We are a start-up that makes science lessons for schools. We need a small hobby Mars rover in our pilot class this term, to learn what pupils do with it.

1. One rover this year. No part may have to wait for tooling.
2. Materials and bought parts up to €300, not counting the computer and camera in need 6.
3. It must look the part from across a classroom: a head on a neck, solar panels held out to both sides, and a mast. The panels must really feed the battery, however little.
4. It drives by itself on hard floors and short carpet indoors, at 0.5 m/s or more, and turns on the spot.
5. It finds an obstacle 0.5 m away, anywhere within 75° either side of straight ahead.
6. It carries our computer (85 × 56 mm, holes on 58 × 49 mm, 5 V, 5 W) and its camera (board 25 × 24 mm, flat cable), which looks forward.
7. It measures air temperature, pressure and humidity.
8. It runs 2 hours at an average of 9 W. It is charged without being taken apart, by our chargers for 7.4 V lithium packs (8.4 V, 1 A, 5.5 × 2.5 mm plug, centre positive).
9. With the head turned any way, it fits a crate 310 mm wide, 250 mm long and 230 mm high inside. It weighs 1 kg at most and has 15 mm clear under its body.
10. Nothing breaks when 5 N pushes rearward on the head, a panel or the mast's tip.
11. Pupils will unplug leads. A plug put back in the wrong place must do no harm.
12. A teacher reaches the electronics with one hand tool, and loads new motor-control software without opening the rover.

The designer's answer:

## What the classroom asks

One rover without tooling means cut sheet, cut foam, prints and bought units. I size the drive for the full 1 kg, although I estimate 735 g. With about a third of the weight on the front support, each rear wheel carries 1 × 9.81 × 2/3 / 2 = 3.3 N.

The 5 N push covers what the rover can do to itself. Two stalled motors press it against an obstacle with 2 × 0.078 N m / 0.0325 m = 4.8 N.

| Question | Chosen | Alternative | Why it loses |
|---|---|---|---|
| Running gear | two driven wheels, one castor | four driven wheels | two more motors at 0.2 A and 6 V add 2.4 W; 21 Wh / 11.4 W = 1.8 h |
| Obstacle sensing | one ultrasonic ranger on a turning head | fixed rangers | at about 30° a beam, 150° needs five |
| Body | flat decks and walls | moulded shell | needs a tool for one piece |
| Neck | printed post inside foam | foam alone | foam cannot hold the servo's 2 mm screws |
| Cells | 3500 mAh | 2600 mAh | 2.6 × 7.4 × 0.81 / 9 = 1.7 h |

## Three points on the floor

Two driven wheels turn the rover on the spot by running in opposite directions. Three supports always touch the floor, so no suspension is needed. The €300 aim decides for plastic 1:48 hobby gearmotors with 65 mm wheels, rather than metal gearmotors with encoders.

- **Speed:** 200 rpm × π × 65 mm = 0.68 m/s.
- **Torque:** with an assumed rolling drag of 8 %, 1 kg needs 0.78 N, or 0.013 N m a wheel. The motor's steady rating is 0.02 N m.
- **Shaft:** the wheel's middle is 16 mm outside the gearbox. 3.3 N × 16 mm = 53 N mm gives about 5 MPa across the nylon shaft's flats. The plain housing is its only bearing.
- **Castor:** it carries about 3.3 N and is rated at 10 kg.

Each gearmotor is screwed to a 25 × 25 × 6 mm aluminium block under the deck. The blocks end 20 mm above the floor. The cells' cover is screwed to their undersides and is the lowest part of the body, at 17 mm. The camera's upper edge stands in a pocket in the deck, so that its cable stays above the blocks' lower ends.

## A head that sweeps

A 9 g servo turns the ranger 90° each way. At 500°/s it crosses 150° in 0.3 s, plus the time for the echoes. With the head straight ahead, a 5 N push on a can's rim, 21 mm off the axis, asks 0.105 N m of it. The servo stalls at 0.15 N m, so it can hold that briefly, though not at its steady 0.05 N m. With the head turned, the lever grows to 38 mm and the torque to 0.19 N m, and the servo gives way. Its plastic gears may strip, so a servo of this size with metal gears must replace it.

The servo sits in a printed cradle whose 12.2 × 10 mm post runs down through the lower deck into the nose plate. The ranger's middle is 81 mm above the deck: 5 × 81 = 405 N mm. On the post's 159 mm³ that is 2.5 MPa, low for PLA, which breaks at about 50 MPa. The post is printed solid, lying on its side, so that its layers run lengthwise. The foam neck and its foot only clothe it.

The weather sensor stands inside the head, behind the ranger, with vents in the rear wall.

## Panels and mast under a 5 N push

Arms of bead polystyrene, 22 × 25 mm in section, weigh about 1 g each. The worst push is at a panel's outer edge, 93 mm along the arm from the start of its slant: 5 × 93 / 2205 mm³ = 0.21 MPa. Foam of 30 kg/m³ breaks at roughly 0.4 MPa, so the margin is modest. Each arm sits in housings in wall and pad, so that glue alone does not carry the push there.

The mast is a 7 mm aluminium tube with a 1 mm wall. Its tip is 138 mm above the socket: 5 × 138 / 24.9 mm³ = 28 MPa, far below the yield of 6063-T6, about 170 MPa. The socket is bolted through the right wall.

## Two hours at 9 W

Two protected cells in series hold 3.5 Ah × 7.4 V = 25.9 Wh. They charge where they lie, through a socket in the rear wall and a diode. The diode ends the charge early, which leaves an estimated 81 %, or 21 Wh. That gives 2.3 hours at 9 W. The holder hangs under the deck between the gearmotors, its middle 30 mm ahead of the axle, with a strap round the cells.

From an open holder, a pupil could pull the cells out or short them. A printed cover, 3 mm thick, closes it from below, with a rim that ends 0.2 mm under the holder's own. Four M3 screws hold it to the motor blocks. Only the cells' wrapped flanks still show, in the holder's finger gaps. The cover costs about 13 g with its screws, and 3 mm of ground clearance.

The two panels give 0.6 W together in full sun, through a boost charger. They only trickle.

## Leads that pupils unplug

A control board carries the bought controller, motor driver and 5 V converter. The rear wall's leads share a latched 4-way plug on an open socket. A 2-way plug of the same series would also fit on two of its posts; on the middle two it would connect the cells reversed, past the board's fuse and reverse protection. The battery lead therefore has a latched, keyed plug of another series, which mates with nothing else on the rover. It is rated at 5 A, for a peak of 3.8 A. The 4-way plug itself can still be set one post aside on its open socket, which puts a plugged-in charger reversed on the battery rail. Two stops, glued to the board at the socket's ends and as high as its posts, must bar this; they are not drawn yet. Among the smaller plugs, those of one size have the same supply on the same pins. The servo can draw 0.7 A, which the sensors' supply cannot give, so its plug on the board is of a series that fits no other socket.

The headers of ranger and weather sensor have no keys, and the in-line plugs of servo and weather sensor would also fit sockets on the board. Epoxy round the mated housings fixes these four joints, so that their leads part only at the board.

On the computer's header, a stray plug could put a motor or a panel on bare pins. A printed cap under two of the computer's screws covers them. It leaves a well of 5.5 × 2.9 mm for the controller's 2-way plug; every plug from the control board is larger, the motors' being 5.7 × 4.1 mm. Turned round in its well, the controller's plug only crosses two signal wires behind 1 kΩ each: 5 V / 1 kΩ = 5 mA at most, which harms neither side. Pulled out, it also fits on pins of the board's smaller sockets. The most it meets there is the cells' 8.4 V: up to 8.4 V / 1 kΩ = 8.4 mA through the pins' clamping diodes, which should carry 1 mA at most. Both resistors must therefore become 10 kΩ (0.84 mA), with the divider to match.

Motor and battery leads rise through a 9 × 15 mm slot, the camera's cable through one of 20 × 4 mm. Clips keep a pull off the motors' tags. The ranger's wires have a loop for the full turn of the head.

The computer's USB sockets reach 27 mm above the deck. The 36 mm between the decks clears them and leaves the leads room to bend.

## Pieces for a single rover

| Pieces | Material | Process | What it asks of the shape |
|---|---|---|---|
| Decks, walls, nose plate, cleats | PVC | routed from 4, 5 and 8 mm board | flat pieces, grooves with round corners |
| Neck, foot, arms, pads | foam | routed | housings open to the cutter |
| Head, ridge, servo mount, mast socket, cell cover, header cap | PLA | filament printed | a face to lie on, few overhangs |
| Motor blocks | aluminium 6061-T6 | sawn, drilled, tapped | flat-bar section |
| Camera bracket | aluminium 5052-H32 | laser cut, one bend | holes clear of the bend |
| Mast | aluminium 6063-T6 | sawn, painted | plain tube |
| Mast cap | ABS | turned | round |
| Control board | FR4 | etched, two layers | fits round the computer's standoffs |

Gearmotors, wheels, castor, servo, sensors, panels, cells, connectors and screws are bought.

## Building and opening it

1. Fit motor blocks, camera and standoffs to the lower deck.
2. Glue on the foot and the servo mount, then the nose plate with its castor. Screw on the battery holder.
3. Glue in the walls, then arms, pads, panels and mast.
4. Screw in boards, switch, gearmotors and wheels. The header cap goes under two of the computer's screws.
5. Fit servo, neck and head, plug in the leads, fix the four unkeyed joints with epoxy, and close the upper deck. Cells go in last, then their strap and cover.

Four M3 screws with one hex key free the upper deck. It slides back 8 mm from under the head and lifts off. The same key frees the cells' cover. A window in the rear wall reaches the controller's USB socket.

## Check against the brief

1. **One rover, no tooling:** met.
2. **€300:** not costed; the parts list must be priced before anything is ordered. Routed board, hobby gearmotors and bought modules serve it.
3. **Looks:** met. **Solar feed:** 0.6 W in full sun; in classroom light it is to be tested.
4. **Driving:** turning on the spot is met. Speed is 0.68 m/s at the motors' rating; loaded speed and carpet are to be tested.
5. **Obstacles:** the head turns 90° each way, met. Detection at 0.5 m is to be tested.
6. **Computer and camera:** the 5 V converter gives 3 A; computer and camera take 1.25 A, a stalled servo 0.7 A and the rest 0.12 A, met. The camera is exposed under the deck; a guard ahead of its lens is still to be drawn.
7. **Weather readings:** the BME280 module gives all three, met. How far the ranger's 75 mW warms it must be measured and corrected in software.
8. **Run time:** 2.3 h at 9 W by calculation, on the estimated 81 %. Below about 3.5 V a cell, a stall of all three motors can pull the battery under the converter's 5.5 V. So 2 h isn't shown until a discharge gives 18 Wh above that; if it gives less, an ideal diode must replace the charging diode. At the full running current of 1.7 A it is about 1.7 h. Charging in place is met.
9. **Size:** 275 mm wide, 207 mm high and at most 211 mm long, met. **Mass:** 735 g estimated, to be weighed. **Clearance:** 17 mm under the cells' cover, met.
10. **5 N push:** post and mast hold by calculation. Foam arms, glue, the servo's cradle and gears, and the mast's socket are to be tested. With the head turned, the need stays open until the servo has metal gears. The rover tips before the head, a panel or the mast's tip sees 5 N, so I calculate with the deck held.
11. **Swapped plugs:** missed at the rear wall's plug, until stops at its socket keep it from sitting one post aside, and open for the controller's loose plug until its resistors are changed; otherwise met. The plugs of battery, rear wall and servo each fit only their own socket, and the other plugs of one size have the same supply on the same pins. The unkeyed joints at ranger, weather sensor and in-line plugs are fixed, and the computer's bare pins are covered.
12. **Access and software:** met.

Other trade-offs: about 3 N up or 4 N down on the rear switch lifts one end, so a stiff switch needs a steadying hand. The motors have no brakes or encoders, so distances are only estimated. A servo, ranger or weather sensor that fails is changed together with its lead, because their joints are glued.

design.py (build123d, millimetres) builds the pieces and their assembly, and ends with product, the parts list, where each made piece names the folder of its shop programs. Its other words: bodies: what moves as one, the first standing still; joins: how the copies of a body hold; joints: a tree, each at 0 in the pose drawn; holds_by: the pair that keeps a setting, or hand, or load; rolls: how it runs on the floor; cables: drawn only; order: each copy with the way it comes from, and how far; show: about six seconds of the product at work; along: threaded on before the wire is fixed; in_place: wound, tied or threaded where it sits; yearly: how many are made in a year; spec: the ratings, loads, sizes and flows of such a product; drives: what moves each axis. Part 1 of 3:

FILE: design.py
"""Hobby Mars rover: two driven wheels and a castor under two foam-board decks, a panning ultrasonic head, two solar panels."""

import math
from functools import cache

from build123d import *

# The nose is at y = 0 and the rover drives toward -y. Left is -x, as one faces the head.

DECK_W = 110
DECK_L = 182
DECK_T = 5
DECK_R = 1
DECK_Z = 45  # underside of the lower deck
DECK_TOP = DECK_Z + DECK_T
GAP = 36  # clear height between the decks
THIN_T = 4  # upper deck, walls and nose plate
UPPER_FRONT = 23
UPPER_Z = DECK_TOP + GAP
PLAY = 0.1  # a side, for the glue in a housing
SHEET_PLAY = 0.15  # a side, where a groove takes the sheet's own thickness
LEAD_IN = 0.4
CUTTER_R = 1.7  # inside corners of grooves
GROOVE_DEPTH = 2
GROOVE_RUN = 1.2  # a groove's round end past its wall
WALL_X = 53  # outer face of the side walls
WALL_FRONT = 69
WALL_BACK = 179.5
WALL_Z = DECK_TOP - GROOVE_DEPTH
WALL_H = GAP + GROOVE_DEPTH
SIDE_WINDOW = (44, 16)  # lets the warm air out
SIDE_WINDOW_AT = (133, 65)
REAR_Y = 174  # inner face of the rear wall
REAR_W = 2 * (WALL_X - THIN_T - PLAY)
WINDOW = (34, 22)  # reaches the controller's USB socket
WINDOW_AT = (-27, 68)
WINDOW_R = 4
TAIL_POCKET = (64, 30, 3)  # under the control board; takes weight off the overhang behind the axle
TAIL_POCKET_AT = (-10, 146)
CLEAT = (28, 12, 8)  # two under the upper deck take its screws
CLEAT_Y = 142
CLEAT_SEAT = 1.5
CLEAT_PITCH = 16
CLEAT_EDGE = 0.8
LID_SCREW_Z = 80.5
LID_SLIDE = 8  # the upper deck slides back from under the head, then lifts off
LID_PLAY = 0.5  # a side, in the notch round the servo mount
DIMPLE_D = 3.5
DIMPLE_AT = (-23, 138)
NOSE_W = 43
NOSE_L = 42
NOSE_FRONT = 0.5
NOSE_Z = DECK_Z - THIN_T

NECK_Y = 12
FOOT_W = 36
FOOT_D = 22
FOOT_H = 28
FOOT_R = 3
FOOT_EDGE = 1.5
NECK_Z = DECK_TOP + FOOT_H
NECK_BASE_W = 30
NECK_TOP_W = 24
NECK_D = 20
NECK_H = 40
NECK_EDGE = 4
NECK_BACK = NECK_Y + NECK_D / 2
LEAD_WAY_W = 5.5
LEAD_SLOT_L = 12  # passes the servo's plug
LEAD_SLOT_Z = 99

# Head
PAN_Y = 18
PAN = -12
PAN_TURN = 90
HEAD_Z = 120
HEAD_W = 43
HEAD_BACK_W = 39
HEAD_D = 23.5
HEAD_H = 24
HEAD_R = 5
HEAD_EDGE = 3
HEAD_WALL = 2
RIDGE_W = 9
RIDGE_H = 3
RIDGE_EDGE = 0.8
RIDGE_SEAT = 1  # the ridge lies in a groove and covers the way to the horn's screw
DRIVER_WAY = 4.8
HORN_CLAMP = 3  # of the head's floor, under the horn's screw
RELIEF = ((39, 11), (12, 19))  # behind the solder tails of the ranger's cans and header
RELIEF_DEPTH = 2.5
ROOM_W = 34
ROOM_Z = (4.5, 20)
NOTCH_W = 13
VENT = (2, 8)
VENT_X = (-13, -8, 8, 13)
PEG_D = 1.6
PRINT_PLAY = 0.2

# Ultrasonic ranger HC-SR04
RANGER_W = 45
RANGER_H = 20
RANGER_T = 1.6
RANGER_AHEAD = 20  # its face before the pan axis; its plug clears the neck's corners by 1
RANGER_Z = 11  # its middle above the head's underside
RANGER_HOLES = (41, 16.5)
CAN_D = 16
CAN_L = 12
CAN_PITCH = 26
CAN_MOUTH = 13
CAN_PINS = 10
TAIL_L = 2  # solder tails on its back
HEADER_T = 2.5
HEAD_FACE = RANGER_T - RANGER_AHEAD
WEATHER_Y = HEAD_FACE + HEADER_T + 0.5  # face of the weather sensor
WEATHER = (13, 1.6, 14)
HEAD_PLUG_Y = WEATHER_Y - HEADER_T / 2

# Arms, pads and panels: the foam is bead polystyrene of 30 kg/m3
ARM_Y = 88
ARM_Z = 68
ARM_RAKE = 8
ARM_SLOPE = 45
ARM_W = 22
ARM_D = 25
ARM_EDGE = 3
ARM_RUN = 36  # outward, between its two bends
ARM_BEND_R = 4
ROOT_H = 28
ROOT_OUT = 2
ROOT_IN = 2.5
TIP_OUT = 10
TIP_IN = 3
PANEL_TILT = 9
PAD_W = 32
PAD_D = 40
PAD_T = 8
PAD_R = 1.5
CHANNEL_W = 8  # for the panel's leads
CHANNEL_DEPTH = 3
DROP_D = 5  # where the sense leads drop to the arm
DROP_X = 7
DROP_Y = 16
PANEL_W = 50
PANEL_T = 2.5
PANEL_OUT = 8  # its middle outside the pad's
CELL_COUNT = 10
CELL_PITCH = 4.6
CELL_SIZE = (45, 4.2)
BUS_W = 1.4
PANEL_TAB = (1.2, 2)  # two solder spots on the inner border
PANEL_TAB_PITCH = 20

# Mast
MAST_D = 7
MAST_WALL = 1
MAST_L = 150
MAST_X = 59.2
MAST_Y = 174
CAP_H = 4
CAP_R = 2.5
CAP_SPIGOT = 6
SOCKET_Z = 51
SOCKET_H = 18
SOCKET_FLOOR = 2
SOCKET_FLANGE = (15, 2.5)
SOCKET_SCREW_Y = -10.5
SOCKET_SCREW_Z = (4.5, 13.5)

# Drive wheels, 65 x 25 for TT gear motors
AXLE_Y = 130
TYRE_D = 65
TYRE_W = 25
TYRE_X = 56.5  # inner side, 1.5 clear of the deck
AXLE_Z = TYRE_D / 2
RIM_D = 52
RIM_T = 1.6
HUB_D = 11
HUB_OUT = 2.5  # the socket's mouth stands out of the tyre's inner side
HUB_BORE = 8
HUB_WEB = 2.5
SPOKES = 5
LUGS = 30
TREAD = 1

# Swivel castor, 25 mm
CASTOR_Y = 22.5
CASTOR_TURN = 85
CASTOR_H = 35
CASTOR_PLATE = (38, 32)
CASTOR_HOLES = (30, 23)
CASTOR_HOLE_D = 4
CASTOR_T = 1
CASTOR_WHEEL_D = 25
CASTOR_WHEEL_W = 13
CASTOR_AXLE_D = 4
TRAIL = 14
FORK_W = 16
CROWN_D = 25
CROWN_Z = -6
CASTOR_DROP = CASTOR_H - CASTOR_WHEEL_D / 2
CASTOR_SPACER = NOSE_Z - CASTOR_H

# TT gear motor 1:48
TT_L = 70
TT_W = 22.5
TT_T = 18.8
TT_SHAFT = 5.4
TT_FLAT = 3.7
TT_OUT = 9
TT_HOLE_X = 20.5
TT_HOLE_PITCH = 17.5
TT_HOLE = 3.1
TT_PEG_X = 11
TT_PEG_D = 4
TT_LUG = 14.3
TT_BOX = (-26.3, 11.3)
TT_END = TT_LUG + 2.7 - TT_L
TT_CAN_L = 20
TT_CAN_T = 15.1
TT_HOOK = -31
TT_TAB = (-48.5, 4)
TT_CASE_SCREW = (-24, 4.5)
MOTOR_X = TYRE_X - HUB_OUT + HUB_BORE - TT_OUT - TT_T  # the side that is screwed on

# Motor block, from 25 x 6 flat bar
BLOCK_L = 25
BLOCK_H = 2 * (DECK_Z - AXLE_Z)
BLOCK_T = 6
BLOCK_BACK = 19.5  # its middle before the axle
BLOCK_PITCH = 14
BLOCK_THREAD = 6.5
BLOCK_DRILL = 8
BLOCK_PEG_HOLE = 4.5

# Hobby servo, 9 g
SERVO_L = 22.8
SERVO_W = 12.2
SERVO_EARS = 32.3
SERVO_EAR_T = 2.5
SERVO_EAR_PITCH = 27.8
SERVO_UP = 6.8
SERVO_DOWN = 15.9
SERVO_NOSE = 6.1
SERVO_COLLAR = (11.6, 4)
SERVO_SPLINE = (4.8, 3)
SERVO_TEETH = 21
SERVO_LEAD_Z = 4 - SERVO_DOWN
SERVO_EAR_TIP = SERVO_NOSE + (SERVO_EARS - SERVO_L) / 2
HORN_GRIP = 0.06  # tight on the spline
HORN_HUB = 7.2
HORN_TIP = 3.6
HORN_REACH = 11
HORN_T = 1.5
SPLINE_TOP = SERVO_UP + SERVO_COLLAR[1] + SERVO_SPLINE[1]
HORN_TOP = SPLINE_TOP + 1.2
HORN_SEAT = 2.5
HORN_THREAD = 5  # M2, in the output
SERVO_Z = HEAD_Z + HORN_SEAT - HORN_TOP

# Servo mount: a cradle for both ears, on a post that runs down through neck, foot and lower deck into the nose plate
MOUNT_FRONT = PAN_Y - SERVO_EAR_TIP
MOUNT_BACK = MOUNT_FRONT + SERVO_EARS
MOUNT_PLAY = 0.25  # a side, round the servo's case
MOUNT_R = 1.5
CRADLE_Y = (MOUNT_FRONT + MOUNT_BACK) / 2
PILOT_D = 1.6
PILOT_DEPTH = 7
POST = (SERVO_W, 10)
POST_Y = MOUNT_FRONT + POST[1] / 2
POST_EDGE = 2.5
POST_SEAT = 3  # depth in the nose plate
MORTISE_R = 3.3
SLOT_DEPTH = NECK_BACK - MOUNT_FRONT + PLAY  # leaves the neck a front wall of 5, and cheeks of 5.8 or more

# Holder for two 18650 cells, under the deck
HOLDER_Y = 100
HOLDER = (77, 41, 20)
HOLDER_FLOOR = 1.5
HOLDER_PITCH = 36
HOLDER_BOSS = 3
CELL_D = 18.4
CELL_L = 69  # with its protection circuit
CELL_X = 10
CELL_Z = 10.8
CELL_PLUS = 35.9  # the contact that meets a cell's plus pole
STRAP_W = 12
STRAP_T = 1
STRAP_WAY = (52, 14, 1.5)
COVER_Z = DECK_Z - BLOCK_H  # the cells' cover is screwed to the motor blocks' undersides
COVER_T = 3
COVER_WALL = 1.5
COVER_RIM = DECK_Z - HOLDER[2] - COVER_Z - PRINT_PLAY  # up to the holder's own rim
COVER_EAR = 3  # past the blocks, round the screws' heads

# Boards, placed from the deck's nose and centre line
STANDOFF = 6
STANDOFF_THREAD = 4.5
BOARD_Z = DECK_TOP + STANDOFF
BOARD_T = 1.6
BOARD_TOP = BOARD_Z + BOARD_T
BOARD_OUTLINE = [(-30, 26), (-7.5, 26), (-7.5, 35), (-12, 35), (-12, 130), (6, 130), (6, 151), (27, 151), (27, 172), (-48, 172), (-48, 61), (-30, 61)]
BOARD_R = 1.5
BOARD_HOLES = [(-11.5, 30.5), (-16, 59), (-44, 66), (-16, 122), (-22, 168), (23, 168)]
BOARD_HOLE_D = 2.7
TERMINAL_AT = (-22, 30.5)
TERMINAL_PITCH = 5.08
TERMINAL_FRONT = 4  # from its pins to the wires' side
TERMINAL_BACK = 3.6
TERMINAL_H = 10
TERMINAL_CAGE = (3.8, 4.8, 5.2)
TERMINAL_FLOOR = 1.2
TERMINAL_PIN = (1, 3.8)
TERMINAL_HOLE = 1.5
TERMINAL_SCREW = 2.5
RELAY_AT = (-21, 45)
RELAY = (15.5, 19, 15.3)
CONVERTER_AT = (-32, 110)
CONVERTER = (12.2, 12.2, 3.8)
NANO_AT = (-37, 148.5)
NANO = (17.8, 43.2, 1.6)
NANO_ROWS = 15.24
NANO_PINS = 15
DRIVER_AT = (-19.5, 137)
DRIVER = (12.7, 20.3, 1.6)
DRIVER_ROWS = 10.16
DRIVER_PINS = 8
# Ways, x, y and angle of the JST XH sockets. Those of one size have the same supply on the same pins, so that an exchanged plug does no harm
SOCKETS = {
    "left motor": (2, 0.5, 135.5, 0), "right motor": (2, 0.5, 145, 0), "charger": (3, -21, 152, 0),
    "ranger": (4, -33.4, 68, 0), "weather": (4, -35.5, 86.5, 90),
    "left panel": (5, -38.5, 76, 0), "right panel": (5, -21.5, 76, 0), "computer": (6, -43, 90.5, 270),
}
POWER_SOCKETS = {"rear wall": (4, -17, 160.5)}  # ways, x and y; JST VH, whose open ends still need stops against a plug set one post aside
BATTERY_SOCKET = (2, 21, 157.5)  # ways, x and y; the only Micro-Fit, so that the battery's plug can't connect the cells reversed on the rear wall's socket
SERVO_SOCKET = (3, -21.3, 68)  # ways, x and y; the only JST PH, so that the servo's plug fits no socket on the controller's rail
PH_PITCH = 2
PH_PIN = 0.5
PH_BODY = (3.9, 4.5, 6)  # its width beyond the pins, its depth and height
PH_BACK = 1.7  # from the pins to the outside of the wall with the keyway
PH_WALL = 0.5
PH_KEY_IN = 0.5  # the keyway ends so far inside the outer pins
PH_SEAT = 1.2
PH_PLUG_H = 6.8
VH_PITCH = 3.96
VH_POST = 1.14
VH_HOLE = 1.7
VH_BASE = (3.9, 6.8, 3.2)  # its width beyond the posts, its depth and height
VH_BACK = 2  # from the posts to the wall that the plug's latch hooks on
VH_WALL = (1.5, 1, 9.4)
VH_HOOK = (0.7, 2)
VH_PLUG_H = 13.3
MF_PITCH = 3
MF_BODY = (6.65, 5.6, 9.9)  # its width beyond the pins, its depth and height
MF_WALL = 0.9
MF_KEY = 1  # bevel of two corners
MF_SEAT = 2.4
MF_HOOK = (0.7, 2)
MF_PLUG_H = 13.5
XH_PITCH = 2.5
XH_SEAT = 2.3
XH_PLUG_H = 7.5
XH_PLUG_T = 4.1
XH_KEY = 0.4
PIN_PITCH = 2.54
PIN = 0.64
JUMPER_L = 12
PI_CORNER = (-9.5, 123)  # Raspberry Pi 3 B+; the deck is clear for 26 behind its memory card
PI_STANDOFF = 10  # its power and screen plugs pass over the control board
PI_Z = DECK_TOP + PI_STANDOFF
PI = (85, 56, 1.4)
PI_HOLES = [(x, y) for x in (3.5, 61.5) for y in (3.5, 52.5)]
PI_HEADER = (32.5, 52.5)
PI_CAMERA = (45, 11.5)
PI_CHIP = (27, 31)
PI_POWER_X = 10.6
PI_MOUTH = -1.2  # of the sockets along its side
PI_CAP = (65, 8, 10.2)  # covers the header's bare pins
PI_CAP_ROOF = 1.5
PI_CAP_SEAT = 3  # of its feet, under the screws' heads
PI_CAP_SINK = 5.4
USB_SHELL = (6.85, 1.8, 5.4)  # USB micro-B
USB_DEPTH = 4
USB_GRIP = (10.6, 16, 7)
USB_HEEL = 3  # the grip's end below the shell's middle
CHARGER_AT = (23.5, 39.5)
CHARGER = (30, 13, 1.2)
CHARGER_SPACER = 3  # room for its solder joints
CHARGER_HOLES = [(-11.5, 2.5), (4.5, 2.5)]
CHARGER_PADS = (-8.5, -5)  # the middle of a row of four: in and out, plus and minus
CHARGER_PITCH = 3
WIRE_SLOT = (9, 15)  # motor and battery leads
WIRE_SLOT_AT = (33, 151)
RIBBON_SLOT = (20, 4)  # the camera's flat cable
RIBBON_SLOT_AT = (12, 54)

# Camera and its bracket, under the deck
CAMERA_X = 39
CAMERA_Z = 33
CAMERA = (25, 24, 1)
CAMERA_TOP = 14.5  # its upper edge above the lens
CAMERA_PITCH = 21
CAMERA_SPACER = 3
CAMERA_POCKET = (28, 4, 3)  # its upper edge stands in the deck, so that neither board nor cable hangs below the motor blocks
BRACKET_Y = 35
BRACKET_W = 28
BRACKET_T = 1.52
BRACKET_R = 1.6
BRACKET_FLANGE = 25
BRACKET_LEG = 17
BRACKET_CORNER = 2
BRACKET_SCREW_Y = 18
BRACKET_PITCH = 16

# Toggle switch in the rear wall, midway between the wheels
SWITCH_X = 0
SWITCH_Z = 72
SWITCH_WASHER = 0.5
SWITCH_D = 6
SWITCH_BUSH = 9
SWITCH_CASE = (13.2, 7.9, 9.7)
SWITCH_PIVOT = 6.9
SWITCH_BALL = 2.15
SWITCH_LEVER = 9
SWITCH_THROW = 20
SWITCH_TAGS = (-4.7, 0)
SWITCH_TAG_L = 4.2

# Charging socket in the rear wall, for a 5.5 x 2.5 barrel plug, centre plus
JACK_X = 36
JACK_Z = 66
JACK_D = 12
JACK_L = 14
JACK_FLATS = 11
JACK_FLANGE = (13.8, 2)
JACK_MOUTH = (6.3, 10)
JACK_PIN = 2.45
JACK_NUT = (14, 4.3)
JACK_TAG = (2.2, 0.4, 4.5)
JACK_TAG_PITCH = 4

# Wires, over their insulation
PANEL_WIRE = 1.6
HOOK_UP_WIRE = 1.5  # 22 AWG
SENSE_WIRE = 1.4
THIN_WIRE = 1.1  # 26 AWG
FLAT_CABLE = 0.3  # its thickness
CLIP_AT = (26, 131)  # keeps a pull off each motor's tags
PANEL_CLIP_AT = (2, 29)  # and one off the right panel's plug; the left panel's clip is on the relay
CLIP_DROP = 3.5  # the leads' middle under the deck

# Holes for screws
M3_CLEAR, M3_SINK = 3.4, 6.72  # ISO 10642
M2_CLEAR = 2.4

SIDES = (-1, 1)
ON_FLOOR = (Align.CENTER, Align.CENTER, Align.MIN)
HANGING = (Align.CENTER, Align.CENTER, Align.MAX)
SERVO_SCREWS = [(0, CRADLE_Y + side * SERVO_EAR_PITCH / 2) for side in SIDES]
CASTOR_SCREWS = [(a * CASTOR_HOLES[0] / 2, CASTOR_Y + b * CASTOR_HOLES[1] / 2) for a in SIDES for b in SIDES]
BLOCK_SCREWS = [(a * (MOTOR_X - BLOCK_T / 2), AXLE_Y - BLOCK_BACK + b * BLOCK_PITCH / 2) for a in SIDES for b in SIDES]
BRACKET_SCREWS = [(CAMERA_X + side * BRACKET_PITCH / 2, BRACKET_Y + BRACKET_SCREW_Y) for side in SIDES]
HOLDER_SCREWS = [(0, HOLDER_Y + side * HOLDER_PITCH / 2) for side in SIDES]
PI_SCREWS = [(PI_CORNER[0] + y, PI_CORNER[1] - x) for x, y in PI_HOLES]
CHARGER_SCREWS = [(CHARGER_AT[0] + x, CHARGER_AT[1] + y) for x, y in CHARGER_HOLES]
DECK_THREADS = BOARD_HOLES + PI_SCREWS + CHARGER_SCREWS + HOLDER_SCREWS
CAMERA_POCKET_AT = (CAMERA_X, BRACKET_Y - CAMERA_SPACER - CAMERA[2] / 2)
LID_SCREWS = [(CLEAT_Y + side * CLEAT_PITCH / 2, LID_SCREW_Z) for side in SIDES]
MAST_SCREWS = [(MAST_Y + SOCKET_SCREW_Y, SOCKET_Z + z) for z in SOCKET_SCREW_Z]
BLOCK_TAPS = [(TT_HOLE_X - BLOCK_BACK, side * TT_HOLE_PITCH / 2) for side in SIDES]
BLOCK_PEG = (TT_PEG_X - BLOCK_BACK, 0)


def polar(length, degrees):
    return Vector(length, 0).rotate(Axis.Z, degrees)


SHOULDER = Vector(ROOT_OUT, ROOT_H / 2)
WRIST = SHOULDER + polar(ARM_RUN / math.cos(math.radians(ARM_SLOPE)), ARM_SLOPE)
PAD_SEAT = WRIST + polar(TIP_OUT, 90 - PANEL_TILT) + polar(ARM_W / 2, -PANEL_TILT)


# ---------------------------------------------------------------- made pieces

def wall_grooves():
    """The housings of the three walls."""
    width = THIN_T + 2 * SHEET_PLAY
    with BuildSketch() as grooves:
        with Locations((0, (WALL_FRONT + WALL_BACK) / 2)):
            with GridLocations(2 * WALL_X - THIN_T, 0, 2, 1):
                RectangleRounded(width, WALL_BACK - WALL_FRONT + 2 * GROOVE_RUN, CUTTER_R)
        with Locations((0, REAR_Y + THIN_T / 2)):
            Rectangle(2 * WALL_X - THIN_T, width)
    return grooves.sketch


def mouth(builder, end):
    """The edges round the openings in a piece's top face (-1) or bottom face (0)."""
    return builder.faces().sort_by(Axis.Z)[end].inner_wires().edges()


def mortise():
    """Takes the servo mount's post."""
    with BuildSketch() as hole:
        RectangleRounded(POST[0] + 2 * PLAY, POST[1] + 2 * PLAY, MORTISE_R)
    return hole.sketch


def make_lower_deck():
    with BuildPart() as deck:
        with BuildSketch():
            with Locations((0, DECK_L / 2)):
                RectangleRounded(DECK_W, DECK_L, DECK_R)
        extrude(amount=DECK_T)
        with BuildSketch(Plane.XY.offset(DECK_T)):
            add(wall_grooves())
        extrude(amount=-GROOVE_DEPTH, mode=Mode.SUBTRACT)
        extrude(Pos(0, POST_Y) * mortise(), amount=DECK_T, mode=Mode.SUBTRACT)
        chamfer(mouth(deck, -1), LEAD_IN)
        with BuildSketch(Plane.XY.offset(DECK_T)):
            with Locations(TAIL_POCKET_AT):
                RectangleRounded(*TAIL_POCKET[:2], WINDOW_R)
        extrude(amount=-TAIL_POCKET[2], mode=Mode.SUBTRACT)
        with BuildSketch():
            with Locations(WIRE_SLOT_AT):
                SlotOverall(WIRE_SLOT[1], WIRE_SLOT[0], rotation=90)
            with Locations(RIBBON_SLOT_AT):
                SlotOverall(*RIBBON_SLOT)
        extrude(amount=DECK_T, mode=Mode.SUBTRACT)
        with BuildSketch():  # the battery strap passes over the holder
            with Locations((0, HOLDER_Y)):
                RectangleRounded(*STRAP_WAY[:2], CUTTER_R)
        extrude(amount=STRAP_WAY[2], mode=Mode.SUBTRACT)
        with BuildSketch():
            with Locations(CAMERA_POCKET_AT):
                RectangleRounded(*CAMERA_POCKET[:2], CUTTER_R)
        extrude(amount=CAMERA_POCKET[2], mode=Mode.SUBTRACT)
        with Locations((0, 0, DECK_T)):
            with Locations(*BLOCK_SCREWS, *BRACKET_SCREWS):
                CounterSinkHole(M3_CLEAR / 2, M3_SINK / 2, counter_sink_angle=90)
            with Locations(*DECK_THREADS):
                Hole(2.5 / 2)  # tapped M2.5
    return deck.part


def make_upper_deck():
    with BuildPart() as deck:
        with BuildSketch():
            with Locations((0, (UPPER_FRONT + DECK_L) / 2)):
                RectangleRounded(DECK_W, DECK_L - UPPER_FRONT, DECK_R)
            with Locations((0, MOUNT_BACK + CUTTER_R)):  # the notch round the servo mount
                RectangleRounded(SERVO_W + 2 * LID_PLAY, SERVO_EARS, CUTTER_R, align=(Align.CENTER, Align.MAX), mode=Mode.SUBTRACT)
        extrude(amount=THIN_T)
        with Locations((*DIMPLE_AT, THIN_T)):
            Cone(0, DIMPLE_D / 2, DIMPLE_D / 2, align=HANGING, mode=Mode.SUBTRACT)
        with BuildSketch():  # the cleats' housings
            with Locations((0, CLEAT_Y)):
                with GridLocations(2 * (WALL_X - THIN_T) - CLEAT[2], 0, 2, 1):
                    RectangleRounded(CLEAT[2] + 4 * SHEET_PLAY, CLEAT[0] + 2 * GROOVE_RUN, CUTTER_R)
        extrude(amount=CLEAT_SEAT, mode=Mode.SUBTRACT)
        chamfer(mouth(deck, 0), LEAD_IN)
    return deck.part


def make_cleat():
    """The origin is between its two threads, in the face that lies on the wall; y is up."""
    with BuildPart() as cleat:
        with BuildSketch():
            with Locations((0, UPPER_Z + CLEAT_SEAT - LID_SCREW_Z)):
                RectangleRounded(*CLEAT[:2], DECK_R, align=(Align.CENTER, Align.MAX))
        extrude(amount=-CLEAT[2])
        chamfer(cleat.edges().group_by(Axis.Z)[-1], CLEAT_EDGE)
        with GridLocations(CLEAT_PITCH, 0, 2, 1):
            Hole(3 / 2)  # tapped M3
    return cleat.part


def side_wall():
    """Lies with its outer face up: x runs from its front edge to the rear, y up from its lower edge."""
    with BuildPart() as wall:
        Box(WALL_BACK - WALL_FRONT, WALL_H, THIN_T, align=Align.MIN)
        with BuildSketch(Plane.XY.offset(THIN_T)):  # the arm's housing
            with Locations((ARM_Y - WALL_FRONT, ARM_Z - WALL_Z)):
                RectangleRounded(ARM_D + 2 * PLAY, ROOT_H + 2 * PLAY, ARM_EDGE + PLAY, rotation=-ARM_RAKE)
        extrude(amount=-ROOT_IN, mode=Mode.SUBTRACT)
        chamfer(mouth(wall, -1), LEAD_IN)
        with BuildSketch():
            with Locations((SIDE_WINDOW_AT[0] - WALL_FRONT, SIDE_WINDOW_AT[1] - WALL_Z)):
                RectangleRounded(*SIDE_WINDOW, WINDOW_R)
        extrude(amount=THIN_T, mode=Mode.SUBTRACT)
        with Locations(*[(y - WALL_FRONT, z - WALL_Z, THIN_T) for y, z in LID_SCREWS]):
            CounterSinkHole(M3_CLEAR / 2, M3_SINK / 2, counter_sink_angle=90)
    return wall.part


def make_left_wall():
    with BuildPart() as wall:
        add(side_wall())
        mirror(about=Plane.YZ, mode=Mode.REPLACE)
    return wall.part


def make_right_wall():
    with BuildPart() as wall:
        add(side_wall())
        with Locations(*[(y - WALL_FRONT, z - WALL_Z, THIN_T) for y, z in MAST_SCREWS]):
            Hole(M3_CLEAR / 2)
    return wall.part


def make_rear_wall():
    with BuildPart() as wall:
        with BuildSketch():
            Rectangle(REAR_W, WALL_H, align=(Align.CENTER, Align.MIN))
            with Locations((WINDOW_AT[0], WINDOW_AT[1] - WALL_Z)):
                RectangleRounded(*WINDOW, WINDOW_R, mode=Mode.SUBTRACT)
            with Locations((SWITCH_X, SWITCH_Z - WALL_Z)):
                Circle(SWITCH_D / 2 + PLAY, mode=Mode.SUBTRACT)
            with Locations((JACK_X, JACK_Z - WALL_Z)):
                Circle(JACK_D / 2 + PLAY, mode=Mode.SUBTRACT)
        extrude(amount=THIN_T)
    return wall.part


def make_nose_plate():
    with BuildPart() as plate:
        with BuildSketch():
            with Locations((0, NOSE_FRONT + NOSE_L / 2)):
                RectangleRounded(NOSE_W, NOSE_L, DECK_R)
        extrude(amount=THIN_T)
        extrude(Pos(0, POST_Y, THIN_T) * mortise(), amount=-POST_SEAT, mode=Mode.SUBTRACT)
        chamfer(mouth(plate, -1), LEAD_IN)
        with Locations(*[(*at, THIN_T) for at in CASTOR_SCREWS]):
            CounterSinkHole(M3_CLEAR / 2, M3_SINK / 2, counter_sink_angle=90)
    return plate.part


def make_servo_mount():
    """In the rover's own coordinates. The servo slides in from the left, with its lead in the notch."""
    shoulder = NECK_Z + PRINT_PLAY
    with BuildPart() as mount:
        with BuildSketch(Plane.XY.offset(DECK_Z - POST_SEAT)) as post:
            with Locations((0, POST_Y)):
                Rectangle(*POST)
            chamfer(post.vertices(), POST_EDGE)
        extrude(amount=shoulder - DECK_Z + POST_SEAT)
        chamfer(mount.edges().group_by(Axis.Z)[0], LEAD_IN)
        with BuildSketch(Plane.YZ) as cradle:
            Polygon((MOUNT_FRONT, shoulder), (NECK_BACK, shoulder), (NECK_BACK, UPPER_Z), (MOUNT_BACK, UPPER_Z), (MOUNT_BACK, SERVO_Z), (MOUNT_FRONT, SERVO_Z), align=None)
            fillet([cradle.vertices().sort_by_distance((y, UPPER_Z))[0] for y in (NECK_BACK, MOUNT_BACK)], MOUNT_R)
            with Locations((CRADLE_Y, SERVO_Z)):
                Rectangle(SERVO_L + 2 * MOUNT_PLAY, 2 * (SERVO_DOWN + MOUNT_PLAY), mode=Mode.SUBTRACT)
        extrude(amount=SERVO_W / 2, both=True)
        with Locations((LEAD_WAY_W / 2, MOUNT_FRONT, SERVO_Z + SERVO_LEAD_Z)):
            Box(SERVO_W, SERVO_EAR_TIP, LEAD_WAY_W, align=(Align.MAX, Align.MIN, Align.CENTER), mode=Mode.SUBTRACT)
        with Locations(*[(*at, SERVO_Z) for at in SERVO_SCREWS]):
            Hole(PILOT_D / 2, PILOT_DEPTH)
    return mount.part


def make_neck_foot():
    with BuildPart() as foot:
        with BuildSketch():
            RectangleRounded(FOOT_W, FOOT_D, FOOT_R)
        extrude(amount=FOOT_H)
        fillet(foot.edges().group_by(Axis.Z)[-1], FOOT_EDGE)
        extrude(Pos(0, POST_Y - NECK_Y) * mortise(), amount=FOOT_H, mode=Mode.SUBTRACT)
        chamfer(mouth(foot, -1), LEAD_IN)
    return foot.part


def mount_slot():
    """Runs out at both ends of the neck, which slides onto the servo mount from the front."""
    with BuildSketch() as slot:
        with Locations((0, NECK_H / 2)):
            RectangleRounded(SERVO_W + 2 * PLAY, NECK_H + 2 * MORTISE_R, MORTISE_R)
    return slot.sketch


def neck_outline():
    with BuildSketch() as outline:
        Polygon((-NECK_BASE_W / 2, 0), (NECK_BASE_W / 2, 0), (NECK_TOP_W / 2, NECK_H), (-NECK_TOP_W / 2, NECK_H), align=None)
    return outline.sketch


def make_neck():
    """Lies on its back: y is up, z toward the nose."""
    with BuildPart() as neck:
        extrude(neck_outline(), amount=NECK_D)
        fillet(neck.edges().group_by(SortBy.LENGTH)[-1], NECK_EDGE)
        extrude(mount_slot(), amount=SLOT_DEPTH, dir=(0, 0, 1), mode=Mode.SUBTRACT)
        chamfer(neck.edges().filter_by(Axis.Y).group_by(Axis.Z)[0], LEAD_IN)
        with BuildSketch():
            with Locations((0, LEAD_SLOT_Z - NECK_Z)):
                SlotOverall(LEAD_SLOT_L, LEAD_WAY_W, rotation=90)
        extrude(amount=NECK_D, mode=Mode.SUBTRACT)
    return neck.part


def arm_profile():
    """x outward from the wall's face, y up: a root square to the wall, the slant, and a tip square to the pad."""
    bend = 90 - PANEL_TILT - ARM_SLOPE
    tip = WRIST + polar(TIP_OUT + TIP_IN, 90 - PANEL_TILT)
    elbow = WRIST + polar(ARM_W / math.cos(math.radians(bend / 2)), -PANEL_TILT - bend / 2)
    heel = elbow - polar((elbow.Y + ROOT_H / 2) / math.sin(math.radians(ARM_SLOPE)), ARM_SLOPE)
    corners = [(-ROOT_IN, -ROOT_H / 2), heel, elbow, tip + polar(ARM_W, -PANEL_TILT), tip, WRIST, SHOULDER, (-ROOT_IN, ROOT_H / 2)]
    with BuildSketch() as profile:
        Polygon(*corners, align=None)
        for corner, radius in ((heel, ARM_BEND_R), (elbow, ARM_BEND_R + ARM_W), (WRIST, ARM_BEND_R), (SHOULDER, ARM_BEND_R)):
            fillet(profile.vertices().sort_by_distance(corner)[0], radius)
    return profile.sketch


@cache
def make_arm():
    with BuildPart() as arm:
        extrude(arm_profile(), amount=ARM_D / 2, both=True)
        ends = arm.faces().sort_by(Axis.X)[0].edges() + arm.faces().sort_by(Axis.Y)[-1].edges()
        fillet([edge for edge in arm.edges().filter_by(Plane.XY) if edge not in ends], ARM_EDGE)
    return arm.part


@cache
def make_pad():
    with BuildPart() as pad:
        with BuildSketch():
            RectangleRounded(PAD_W, PAD_D, PAD_R)
        extrude(amount=PAD_T)
        with BuildSketch():  # the arm's housing
            RectangleRounded(ARM_W + 2 * PLAY, ARM_D + 2 * PLAY, ARM_EDGE + PLAY)
        extrude(amount=TIP_IN, mode=Mode.SUBTRACT)
        chamfer(mouth(pad, 0), LEAD_IN)
        with Locations((PANEL_OUT, 0, PAD_T)):
            Box(CHANNEL_W, PAD_D, CHANNEL_DEPTH, align=HANGING, mode=Mode.SUBTRACT)
        with Locations(*[(DROP_X, side * DROP_Y) for side in SIDES]):  # one at each end, so that the pad serves either side
            Hole(DROP_D / 2)
    return pad.part


def horn_outline(play):
    """The servo's single-arm horn, along +x."""
    hub, tip = HORN_HUB / 2 + play, HORN_TIP / 2 + play
    with BuildSketch() as horn:
        Circle(hub)
        with Locations((HORN_REACH, 0)):
            Circle(tip)
        Polygon((0, -hub + 1), (HORN_REACH, -tip), (HORN_REACH, tip), (0, hub - 1), align=None)
    return horn.sketch


NOTCH_BACK = HEAD_PLUG_Y + XH_PLUG_T / 2 + XH_KEY + PRINT_PLAY


def make_head():
    """The origin is on the pan axis, in the underside. The ranger closes its open front."""
    front = Plane.XZ.offset(-HEAD_FACE)
    with BuildPart() as head:
        for plane, width in ((front, HEAD_W), (front.offset(-HEAD_D), HEAD_BACK_W)):
            with BuildSketch(plane) as outline:
                Rectangle(width, HEAD_H, align=(Align.CENTER, Align.MIN))
                fillet(outline.vertices().group_by(Axis.Y)[-1], HEAD_R)
                fillet(outline.vertices().group_by(Axis.Y)[0], 1)
        loft(ruled=True)
        with BuildSketch(Plane.YZ):  # the front rolls back above the ranger
            with Locations((HEAD_FACE, HEAD_H)):
                Rectangle(2 * HEAD_EDGE, 2 * HEAD_EDGE)
            with Locations((HEAD_FACE + HEAD_EDGE, HEAD_H - HEAD_EDGE)):
                Circle(HEAD_EDGE, mode=Mode.SUBTRACT)
        extrude(amount=HEAD_W, both=True, mode=Mode.SUBTRACT)
        chamfer(head.faces().sort_by(Axis.Y)[-1].edges(), 0.5)
        with BuildSketch(front):
            with Locations((0, sum(ROOM_Z) / 2)):
                RectangleRounded(ROOM_W, ROOM_Z[1] - ROOM_Z[0], 1)
        extrude(amount=HEAD_WALL - HEAD_D, mode=Mode.SUBTRACT)
        with BuildSketch(front):
            with Locations((0, RANGER_Z)):
                for size in RELIEF:
                    RectangleRounded(*size, 1)
        extrude(amount=-RELIEF_DEPTH, mode=Mode.SUBTRACT)
        post = WEATHER_Y + WEATHER[1]
        with Locations((0, post, ROOM_Z[0])):  # the weather sensor's seat
            Box(RIDGE_W, HEAD_FACE + HEAD_D - HEAD_WALL - post, WEATHER[2] - 2, align=(Align.CENTER, Align.MIN, Align.MIN))
        with Locations((0, NOTCH_BACK, ROOM_Z[1])):  # the notch for its plug
            Box(NOTCH_W, HEAD_D, HEAD_H, align=(Align.CENTER, Align.MAX, Align.MIN), mode=Mode.SUBTRACT)
        with BuildSketch(front.offset(-HEAD_D)):
            with Locations(*[(x, sum(ROOM_Z) / 2) for x in VENT_X]):
                SlotOverall(VENT[1], VENT[0], rotation=90)
        extrude(amount=HEAD_WALL, mode=Mode.SUBTRACT)
        with BuildSketch(front):  # pegs for the ranger's corner holes
            with Locations((0, RANGER_Z)):
                with GridLocations(*RANGER_HOLES, 2, 2):
                    Circle(PEG_D / 2)
        extrude(amount=RANGER_T + LEAD_IN)
        chamfer(head.edges().group_by(Axis.Y)[0], 0.3)
        with BuildSketch():  # the horn's seat
            add(horn_outline(PRINT_PLAY), rotation=-90)
        extrude(amount=HORN_SEAT, mode=Mode.SUBTRACT)
        with Locations((0, 0, HEAD_H)):
            CounterBoreHole(M2_CLEAR / 2, DRIVER_WAY / 2, HEAD_H - HORN_SEAT - HORN_CLAMP)
            Box(RIDGE_W + 2 * PRINT_PLAY, 2 * HEAD_D, RIDGE_SEAT, align=HANGING, mode=Mode.SUBTRACT)
    return head.part


def make_head_ridge():
    """The origin is on the pan axis, in the underside. Its peg stands in the driver's way."""
    with BuildPart() as ridge:
        with Locations((0, NOTCH_BACK)):
            Box(RIDGE_W, HEAD_FACE + HEAD_D - NOTCH_BACK, RIDGE_SEAT + RIDGE_H, align=(Align.CENTER, Align.MIN, Align.MIN))
        chamfer(ridge.edges().group_by(Axis.Z)[-1], RIDGE_EDGE)
        Cylinder(DRIVER_WAY / 2 - PRINT_PLAY, RIDGE_H, align=HANGING)
        chamfer(ridge.edges().group_by(Axis.Z)[0], LEAD_IN)
    return ridge.part


def make_mast():
    with BuildPart() as mast:
        with BuildSketch():
            Circle(MAST_D / 2)
            Circle(MAST_D / 2 - MAST_WALL, mode=Mode.SUBTRACT)
        extrude(amount=MAST_L)
    return mast.part


SPIGOT_D = MAST_D - 2 * MAST_WALL - 2 * PLAY


def make_mast_cap():
    with BuildPart() as cap:
        Cylinder(MAST_D / 2, CAP_H, align=ON_FLOOR)
        fillet(cap.edges().sort_by(Axis.Z)[-1], CAP_R)
        Cylinder(SPIGOT_D / 2, CAP_SPIGOT, align=HANGING)
        chamfer(cap.edges().sort_by(Axis.Z)[0], LEAD_IN)
    return cap.part


def make_mast_socket():
    """The origin is on the mast's axis, in the underside."""
    back, bore = MAST_X - WALL_X, MAST_D / 2 + PRINT_PLAY
    with BuildPart() as socket:
        with BuildSketch():
            Circle(back - PRINT_PLAY)
            Rectangle(back, 2 * (back - PRINT_PLAY) - 1, align=(Align.MAX, Align.CENTER))
            with Locations((-back, 0)):
                Rectangle(SOCKET_FLANGE[1], SOCKET_FLANGE[0], align=(Align.MIN, Align.MAX))
        extrude(amount=SOCKET_H)
        with Locations((0, 0, SOCKET_H)):
            CounterSinkHole(bore, bore + LEAD_IN, SOCKET_H - SOCKET_FLOOR, 90)
        with Locations(*[Location((SOCKET_FLANGE[1] - back, SOCKET_SCREW_Y, z), (0, 90, 0)) for z in SOCKET_SCREW_Z]):
            Hole(M3_CLEAR / 2 + PLAY)
    return socket.part


@cache
def make_motor_block():
    """Lies flat: x toward the nose, y up."""
    with BuildPart() as block:
        Box(BLOCK_L, BLOCK_H, BLOCK_T)
        with Locations((0, 0, BLOCK_T / 2)):
            with Locations(*BLOCK_TAPS):
                Hole(1.5)
            with Locations(BLOCK_PEG):
                CounterSinkHole(BLOCK_PEG_HOLE / 2, BLOCK_PEG_HOLE / 2 + LEAD_IN, counter_sink_angle=90)
        with Locations(Location((*BLOCK_PEG, -BLOCK_T / 2), (180, 0, 0))):
            CounterSinkHole(BLOCK_PEG_HOLE / 2, BLOCK_PEG_HOLE / 2 + LEAD_IN, counter_sink_angle=90)
        with Locations(*[Location((side * BLOCK_PITCH / 2, end * BLOCK_H / 2, 0), (-90 * end, 0, 0)) for side in SIDES for end in SIDES]):  # deck above, cells' cover below
            Hole(1.5, BLOCK_THREAD)
            Hole(1.25, BLOCK_DRILL)
    return block.part


def make_camera_bracket():
    """The origin is at the outer corner of the bend: the flange runs to +y, the leg hangs to -z."""
    with BuildPart() as bracket:
        with BuildSketch(Plane.YZ) as section:
            Rectangle(BRACKET_FLANGE, BRACKET_T, align=(Align.MIN, Align.MAX))
            Rectangle(BRACKET_T, BRACKET_LEG, align=(Align.MIN, Align.MAX))
            fillet(section.vertices().sort_by_distance((BRACKET_T, -BRACKET_T))[0], BRACKET_R)
            fillet(section.vertices().sort_by_distance((0, 0))[0], BRACKET_R + BRACKET_T)
        extrude(amount=BRACKET_W / 2, both=True)
        fillet(bracket.edges().filter_by(Axis.Z).group_by(Axis.Y)[-1] + bracket.edges().filter_by(Axis.Y).group_by(Axis.Z)[0], BRACKET_CORNER)
        with Locations(*[(side * BRACKET_PITCH / 2, BRACKET_SCREW_Y) for side in SIDES]):
            Hole(M3_CLEAR / 2)
        with Locations(*[Location((side * CAMERA_PITCH / 2, 0, CAMERA_Z - DECK_Z), (90, 0, 0)) for side in SIDES]):
            Hole(M2_CLEAR / 2)
    return bracket.part


def make_cell_cover():
    """The origin is under the holder's middle, in the face that lies on the motor blocks."""
    with BuildPart() as cover:
        with BuildSketch():
            RectangleRounded(HOLDER[1], HOLDER[0], DECK_R)
            with Locations((0, AXLE_Y - BLOCK_BACK - HOLDER_Y)):
                RectangleRounded(2 * (MOTOR_X + COVER_EAR), BLOCK_L, DECK_R)
        extrude(amount=-COVER_T)
        with BuildSketch():
            RectangleRounded(HOLDER[1], HOLDER[0], DECK_R)
            Rectangle(HOLDER[1] - 2 * COVER_WALL, HOLDER[0] - 2 * COVER_WALL, mode=Mode.SUBTRACT)
        extrude(amount=COVER_RIM)
        with Locations(*[Location((x, y - HOLDER_Y, -COVER_T), (180, 0, 0)) for x, y in BLOCK_SCREWS]):
            CounterSinkHole(M3_CLEAR / 2, M3_SINK / 2, counter_sink_angle=90)
    return cover.part


def make_header_cap():
    """The origin is in its feet's underside, at the middle of the computer's header."""
    with BuildPart() as cap:
        Box(*PI_CAP, align=ON_FLOOR)
        Box(20 * PIN_PITCH + 2 * PRINT_PLAY, 2 * PI_CAP[1], PIN_PITCH + PRINT_PLAY, align=ON_FLOOR, mode=Mode.SUBTRACT)  # over the header's body
        Box(20 * PIN_PITCH - 1.3, 2 * PIN_PITCH - 1.3, PI_CAP[2] - PI_CAP_ROOF, align=ON_FLOOR, mode=Mode.SUBTRACT)  # room for the pins
        with Locations((-6 * PIN_PITCH, PIN_PITCH / 2, 0)):  # a well that only the serial plug enters
            Box(2 * PIN_PITCH + 2 * PRINT_PLAY, PIN_PITCH + 2 * PRINT_PLAY, 2 * PI_CAP[2], align=ON_FLOOR, mode=Mode.SUBTRACT)
        with Locations(*[(x - PI_HEADER[0], 0, PI_CAP[2]) for x, y in PI_HOLES[1::2]]):
            CounterBoreHole(BOARD_HOLE_D / 2, PI_CAP_SINK / 2, PI_CAP[2] - PI_CAP_SEAT)
    return cap.part


def make_control_board():
    with BuildPart() as board:
        with BuildSketch() as outline:
            Polygon(*BOARD_OUTLINE, align=None)
            fillet(outline.vertices(), BOARD_R)
            with Locations(*BOARD_HOLES):
                Circle(BOARD_HOLE_D / 2, mode=Mode.SUBTRACT)
            for ways, x, y in POWER_SOCKETS.values():
                with Locations((x, y)), GridLocations(VH_PITCH, 0, ways, 1):
                    Circle(VH_HOLE / 2, mode=Mode.SUBTRACT)
            with Locations(TERMINAL_AT), GridLocations(TERMINAL_PITCH, 0, 2, 1):
                Circle(TERMINAL_HOLE / 2, mode=Mode.SUBTRACT)
        extrude(amount=BOARD_T)
    return board.part


# ---------------------------------------------------------------- bought units

@cache
def make_tyre():
    """The origin is on the axle, in the tyre's inner side."""
    with BuildPart() as tyre:
        with BuildSketch(Plane.XZ) as section:
            with Locations((RIM_D / 2, 0)):
                Rectangle((TYRE_D - RIM_D) / 2, TYRE_W, align=Align.MIN)
            fillet(section.vertices().group_by(Axis.X)[-1], 4)
            with Locations((TYRE_D / 2, TYRE_W / 2)):
                with GridLocations(0, TYRE_W / 5, 1, 3):
                    Rectangle(2 * TREAD, 1, mode=Mode.SUBTRACT)  # grooves round the tread
        revolve(axis=Axis.Z)
        for z, stagger in ((0, 0), (TYRE_W / 2, 180 / LUGS)):  # grooves across it
            with BuildSketch(Plane.XY.offset(z)):
                with PolarLocations(TYRE_D / 2, LUGS, stagger + 90 / LUGS):
                    Rectangle(1.6 * TREAD, 1.3)
            extrude(amount=TYRE_W / 2, mode=Mode.SUBTRACT)
    return tyre.part


@cache
def make_wheel_hub():
    face = TYRE_W - 2
    with BuildPart() as hub:
        with BuildSketch():
            Circle(RIM_D / 2)
            Circle(RIM_D / 2 - RIM_T, mode=Mode.SUBTRACT)
        extrude(amount=TYRE_W)
        with BuildSketch(Plane.XY.offset(face)):  # spokes
            with PolarLocations(RIM_D / 4, SPOKES):
                Rectangle(RIM_D / 2 - RIM_T, 6.5)
            Circle(8)
        extrude(amount=-2.5)
        with BuildSketch(Plane.XY.offset(face)):  # a rib behind each
            with PolarLocations(RIM_D / 4, SPOKES):
                Rectangle(RIM_D / 2 - RIM_T, 1.4)
        extrude(amount=-12)
        with Locations((0, 0, -HUB_OUT)):
            Cylinder(HUB_D / 2, face + HUB_OUT, align=ON_FLOOR)
        with BuildSketch(Plane.XY.offset(-HUB_OUT)):  # socket for the TT shaft
            Circle(TT_SHAFT / 2)
            Rectangle(TT_FLAT, TT_SHAFT + 1, mode=Mode.INTERSECT)
        extrude(amount=HUB_BORE, mode=Mode.SUBTRACT)
        with Locations((0, 0, face)):
            CounterBoreHole(1.2, 3.5, face + HUB_OUT - HUB_BORE - HUB_WEB)
    return hub.part


def make_castor_plate():
    """With its king pin. The origin is on the swivel's axis, in the top face."""
    with BuildPart() as plate:
        with BuildSketch():
            RectangleRounded(*CASTOR_PLATE, 4)
            with GridLocations(*CASTOR_HOLES, 2, 2):
                Circle(CASTOR_HOLE_D / 2, mode=Mode.SUBTRACT)
        extrude(amount=-CASTOR_T)
        with Locations((0, 0, -CASTOR_T)):
            Cone(10, 11.5, 1.2, align=HANGING)  # upper race
            Cylinder(2.5, -CROWN_Z, align=HANGING)
        with Locations((0, 0, CROWN_Z - 0.1)):
            Cone(4, 5.5, 1.4, align=HANGING)  # retaining cup
    return plate.part


def make_castor_fork():
    """Trails toward +x."""
    with BuildPart() as fork:
        with Locations((0, 0, CROWN_Z)):
            Cylinder(CROWN_D / 2, 3.7, align=ON_FLOOR)  # ball race
        fillet(fork.edges().sort_by(Axis.Z)[-1], 2)
        with BuildSketch(Plane.XZ):
            Polygon((-9.5, CROWN_Z + 1), (-9.5, CROWN_Z - 5), (TRAIL - 2.5, -CASTOR_DROP - 4.3), (TRAIL + 4.7, -CASTOR_DROP + 1.7), (9.5, CROWN_Z + 1), align=None)
            with Locations((TRAIL, -CASTOR_DROP)):
                Circle(5)
                Circle(CASTOR_AXLE_D / 2, mode=Mode.SUBTRACT)
        extrude(amount=FORK_W / 2, both=True)
        with Locations((0, 0, CROWN_Z)):
            Box(3 * CROWN_D, FORK_W - 2 * CASTOR_T, CASTOR_H, align=HANGING, mode=Mode.SUBTRACT)
        Hole(2.6)
    return fork.part


def make_castor_axle():
    """A bolt with its nut, along z."""
    with BuildPart() as axle:
        Cylinder(CASTOR_AXLE_D / 2, FORK_W + 8)
        with BuildSketch(Plane.XY.offset(FORK_W / 2)):
            RegularPolygon(3.5, 6, major_radius=False)
        extrude(amount=2.6)
        with Locations((0, 0, -FORK_W / 2)):
            Cylinder(3.8, 4, align=HANGING)
        split(bisect_by=Plane.XY.offset(-FORK_W / 2 - 2.2))
        fillet(axle.edges().sort_by(Axis.Z)[0], 1.5)
        chamfer(axle.edges().sort_by(Axis.Z)[-1], LEAD_IN)
    return axle.part


def make_castor_wheel():
    with BuildPart() as wheel:
        Cylinder(CASTOR_WHEEL_D / 2, CASTOR_WHEEL_W)
        fillet(wheel.edges().filter_by(GeomType.CIRCLE), 2.5)
        for side in SIDES:
            with BuildSketch(Plane.XY.offset(side * CASTOR_WHEEL_W / 2)):
                Circle(CASTOR_WHEEL_D / 2 - 3.5)
                Circle(4, mode=Mode.SUBTRACT)
            extrude(amount=-side * 3, mode=Mode.SUBTRACT)
        Cylinder(4, FORK_W - 2 * CASTOR_T - 0.4)
        Hole(CASTOR_AXLE_D / 2 + PLAY)
    return wheel.part


def solar_cells():
    with BuildSketch(Plane.XY.offset(PANEL_T)) as cells:
        with GridLocations(0, CELL_PITCH, 1, CELL_COUNT):
            Rectangle(*CELL_SIZE)
    return cells.sketch


def solar_bus():
    with BuildSketch(Plane.XY.offset(PANEL_T)) as bus:
        Rectangle(BUS_W, CELL_PITCH * CELL_COUNT)
        with Locations((-(CELL_SIZE[0] + PANEL_TAB[0]) / 2 - 0.3, 0)), GridLocations(0, PANEL_TAB_PITCH, 1, 2):
            Rectangle(*PANEL_TAB)
    return bus.sketch


SOLDER_PADS = [(side * 2, 0) for side in SIDES]


@cache
def make_panel_backing():
    with BuildPart() as panel:
        with BuildSketch():
            RectangleRounded(PANEL_W, PANEL_W, 0.8)
        extrude(amount=PANEL_T)
        fillet(panel.edges().group_by(Axis.Z)[-1], 0.6)
        extrude(solar_cells(), amount=-0.3, mode=Mode.SUBTRACT)
        extrude(solar_bus(), amount=-0.3, mode=Mode.SUBTRACT)
    return panel.part


@cache
def make_panel_cells():
    with BuildPart() as cells:
        extrude(solar_cells(), amount=-0.3)
        extrude(solar_bus(), amount=-0.3, mode=Mode.SUBTRACT)
    return cells.part

@cache
def make_panel_conductors():
    with BuildPart() as conductors:
        extrude(solar_bus(), amount=-0.3)
        with Locations(*SOLDER_PADS):
            Box(3, 4, 0.8, align=HANGING)
    return conductors.part


def make_ranger_board():
    """The origin is the middle of its face; the cans point to +z."""
    with BuildPart() as board:
        with BuildSketch():
            Rectangle(RANGER_W, RANGER_H)
            with GridLocations(*RANGER_HOLES, 2, 2):
                Circle(PEG_D / 2 + PRINT_PLAY, mode=Mode.SUBTRACT)
        extrude(amount=-RANGER_T)
    return board.part


def make_ranger_cans():
    with BuildPart() as cans:
        with GridLocations(CAN_PITCH, 0, 2, 1):
            Cylinder(CAN_D / 2, CAN_L, align=ON_FLOOR)
        fillet(cans.edges().group_by(Axis.Z)[-1], 0.6)
        with Locations((0, 0, CAN_L)):
            with GridLocations(CAN_PITCH, 0, 2, 1):
                Hole(CAN_MOUTH / 2, 2)
    return cans.part


def make_ranger_mesh():
    with BuildPart() as mesh:
        with Locations((0, 0, CAN_L - 2)):
            with GridLocations(CAN_PITCH, 0, 2, 1):
                Cylinder(CAN_MOUTH / 2, 1.2, align=ON_FLOOR)
    return mesh.part


RANGER_PINS = (2 - RANGER_H / 2, PIN_PITCH / 2 + 0.2)  # y and z of the plug's mouth


def make_ranger_parts():
    """The chips on its back and the angled header at its lower edge."""
    with BuildPart() as parts:
        with Locations((0, 1, -RANGER_T)):
            with GridLocations(CAN_PITCH, 0, 2, 1):
                Box(4, 9, 1.6, align=HANGING)
        with Locations((0, RANGER_PINS[0], 0)):
            Box(4 * PIN_PITCH, 1.5, 2 * RANGER_PINS[1] - 0.4, align=(Align.CENTER, Align.MIN, Align.MIN))
        with Locations((0, *RANGER_PINS)):
            with GridLocations(PIN_PITCH, 0, 4, 1):
                Box(PIN, 6, PIN, align=(Align.CENTER, Align.MAX, Align.CENTER))
    return parts.part


def make_ranger_solder():
    """The header's joints on its face, and the tails of header and cans on its back."""
    with BuildPart() as solder:
        with Locations((0, RANGER_PINS[0] + HEADER_T)), GridLocations(PIN_PITCH, 0, 4, 1):
            Cone(0.9, 0.4, 0.6, align=ON_FLOOR)
            with Locations((0, 0, -RANGER_T)):
                Cone(0.3, 0.9, TAIL_L, align=HANGING)
        with Locations((0, 0, -RANGER_T)), GridLocations(CAN_PITCH, 0, 2, 1), GridLocations(CAN_PINS, 0, 2, 1):
            Cone(0.3, 0.9, TAIL_L, align=HANGING)
    return solder.part


@cache
def xh_plug(ways):
    """JST XH housing. The origin is the middle of its nose; the wires leave at the top."""
    span = XH_PITCH * (ways - 1)
    with BuildPart() as plug:
        Box(span + 3.2, XH_PLUG_T, XH_PLUG_H, align=ON_FLOOR)
        chamfer(plug.edges().group_by(Axis.Z)[0], 0.3)
        with Locations((0, 0, XH_PLUG_H)):
            Box(span + 4.8, XH_PLUG_T, 0.8, align=HANGING)
            with GridLocations(XH_PITCH, 0, ways, 1):
                Box(1.8, 2.4, 1, align=HANGING, mode=Mode.SUBTRACT)
        with GridLocations(XH_PITCH, 0, ways, 1):
            Box(PIN, PIN, 5, align=ON_FLOOR, mode=Mode.SUBTRACT)
            with Locations((0, -XH_PLUG_T / 2, 0)):
                Box(1, 2, 3, align=ON_FLOOR, mode=Mode.SUBTRACT)  # windows for the contacts' barbs
        with Locations((0, XH_PLUG_T / 2, 1)):
            with GridLocations(span + 1.2, 0, 2, 1):
                Box(0.8, XH_KEY, 3.5, align=(Align.CENTER, Align.MIN, Align.MIN))  # keys
    return plug.part


def make_plug_2():
    return xh_plug(2)


def make_plug_3():
    return xh_plug(3)


def make_plug_4():
    return xh_plug(4)


def make_plug_5():
    return xh_plug(5)


def make_plug_6():
    return xh_plug(6)


def jumper_housings(lengths, pitch, male):
    """Jumper-wire housings side by side. The origin is the middle of their mouths; the wires leave at the top."""
    with BuildPart() as housings:
        for k, length in enumerate(lengths):
            with Locations(((k - (len(lengths) - 1) / 2) * pitch, 0, 0)):
                Box(pitch, PIN_PITCH, length, align=ON_FLOOR)
                with Locations((0, 0, length)):
                    Box(1.7, 1.7, 1, align=HANGING, mode=Mode.SUBTRACT)
                with Locations((0, PIN_PITCH / 2, length / 2)):
                    Box(1.3, 0.8, 3, mode=Mode.SUBTRACT)  # window for the contact's barb
                if male:
                    Box(PIN, PIN, 4.5, align=HANGING)
                else:
                    Box(PIN, PIN, 6.5, align=ON_FLOOR, mode=Mode.SUBTRACT)
    return housings.part


SERVO_JUMPERS = (14, 9.5, 14)


def make_jumper_socket():
    return jumper_housings([JUMPER_L] * 4, PIN_PITCH, False)


def make_serial_plug():
    return jumper_housings([JUMPER_L] * 2, PIN_PITCH, False)


def make_usb_plug():
    """Angled: the shell points to +z from the grip's front, and the wires leave at +y."""
    with BuildPart() as plug:
        with Locations((0, -USB_HEEL)):
            Box(*USB_GRIP, align=(Align.CENTER, Align.MIN, Align.MAX))
        fillet(plug.edges(), 1.2)
        Box(*USB_SHELL, align=ON_FLOOR)
    return plug.part


def make_jumper_pins_3():
    return jumper_housings(SERVO_JUMPERS, XH_PITCH, True)


def make_jumper_pins_4():
    return jumper_housings([JUMPER_L] * 4, XH_PITCH, True)
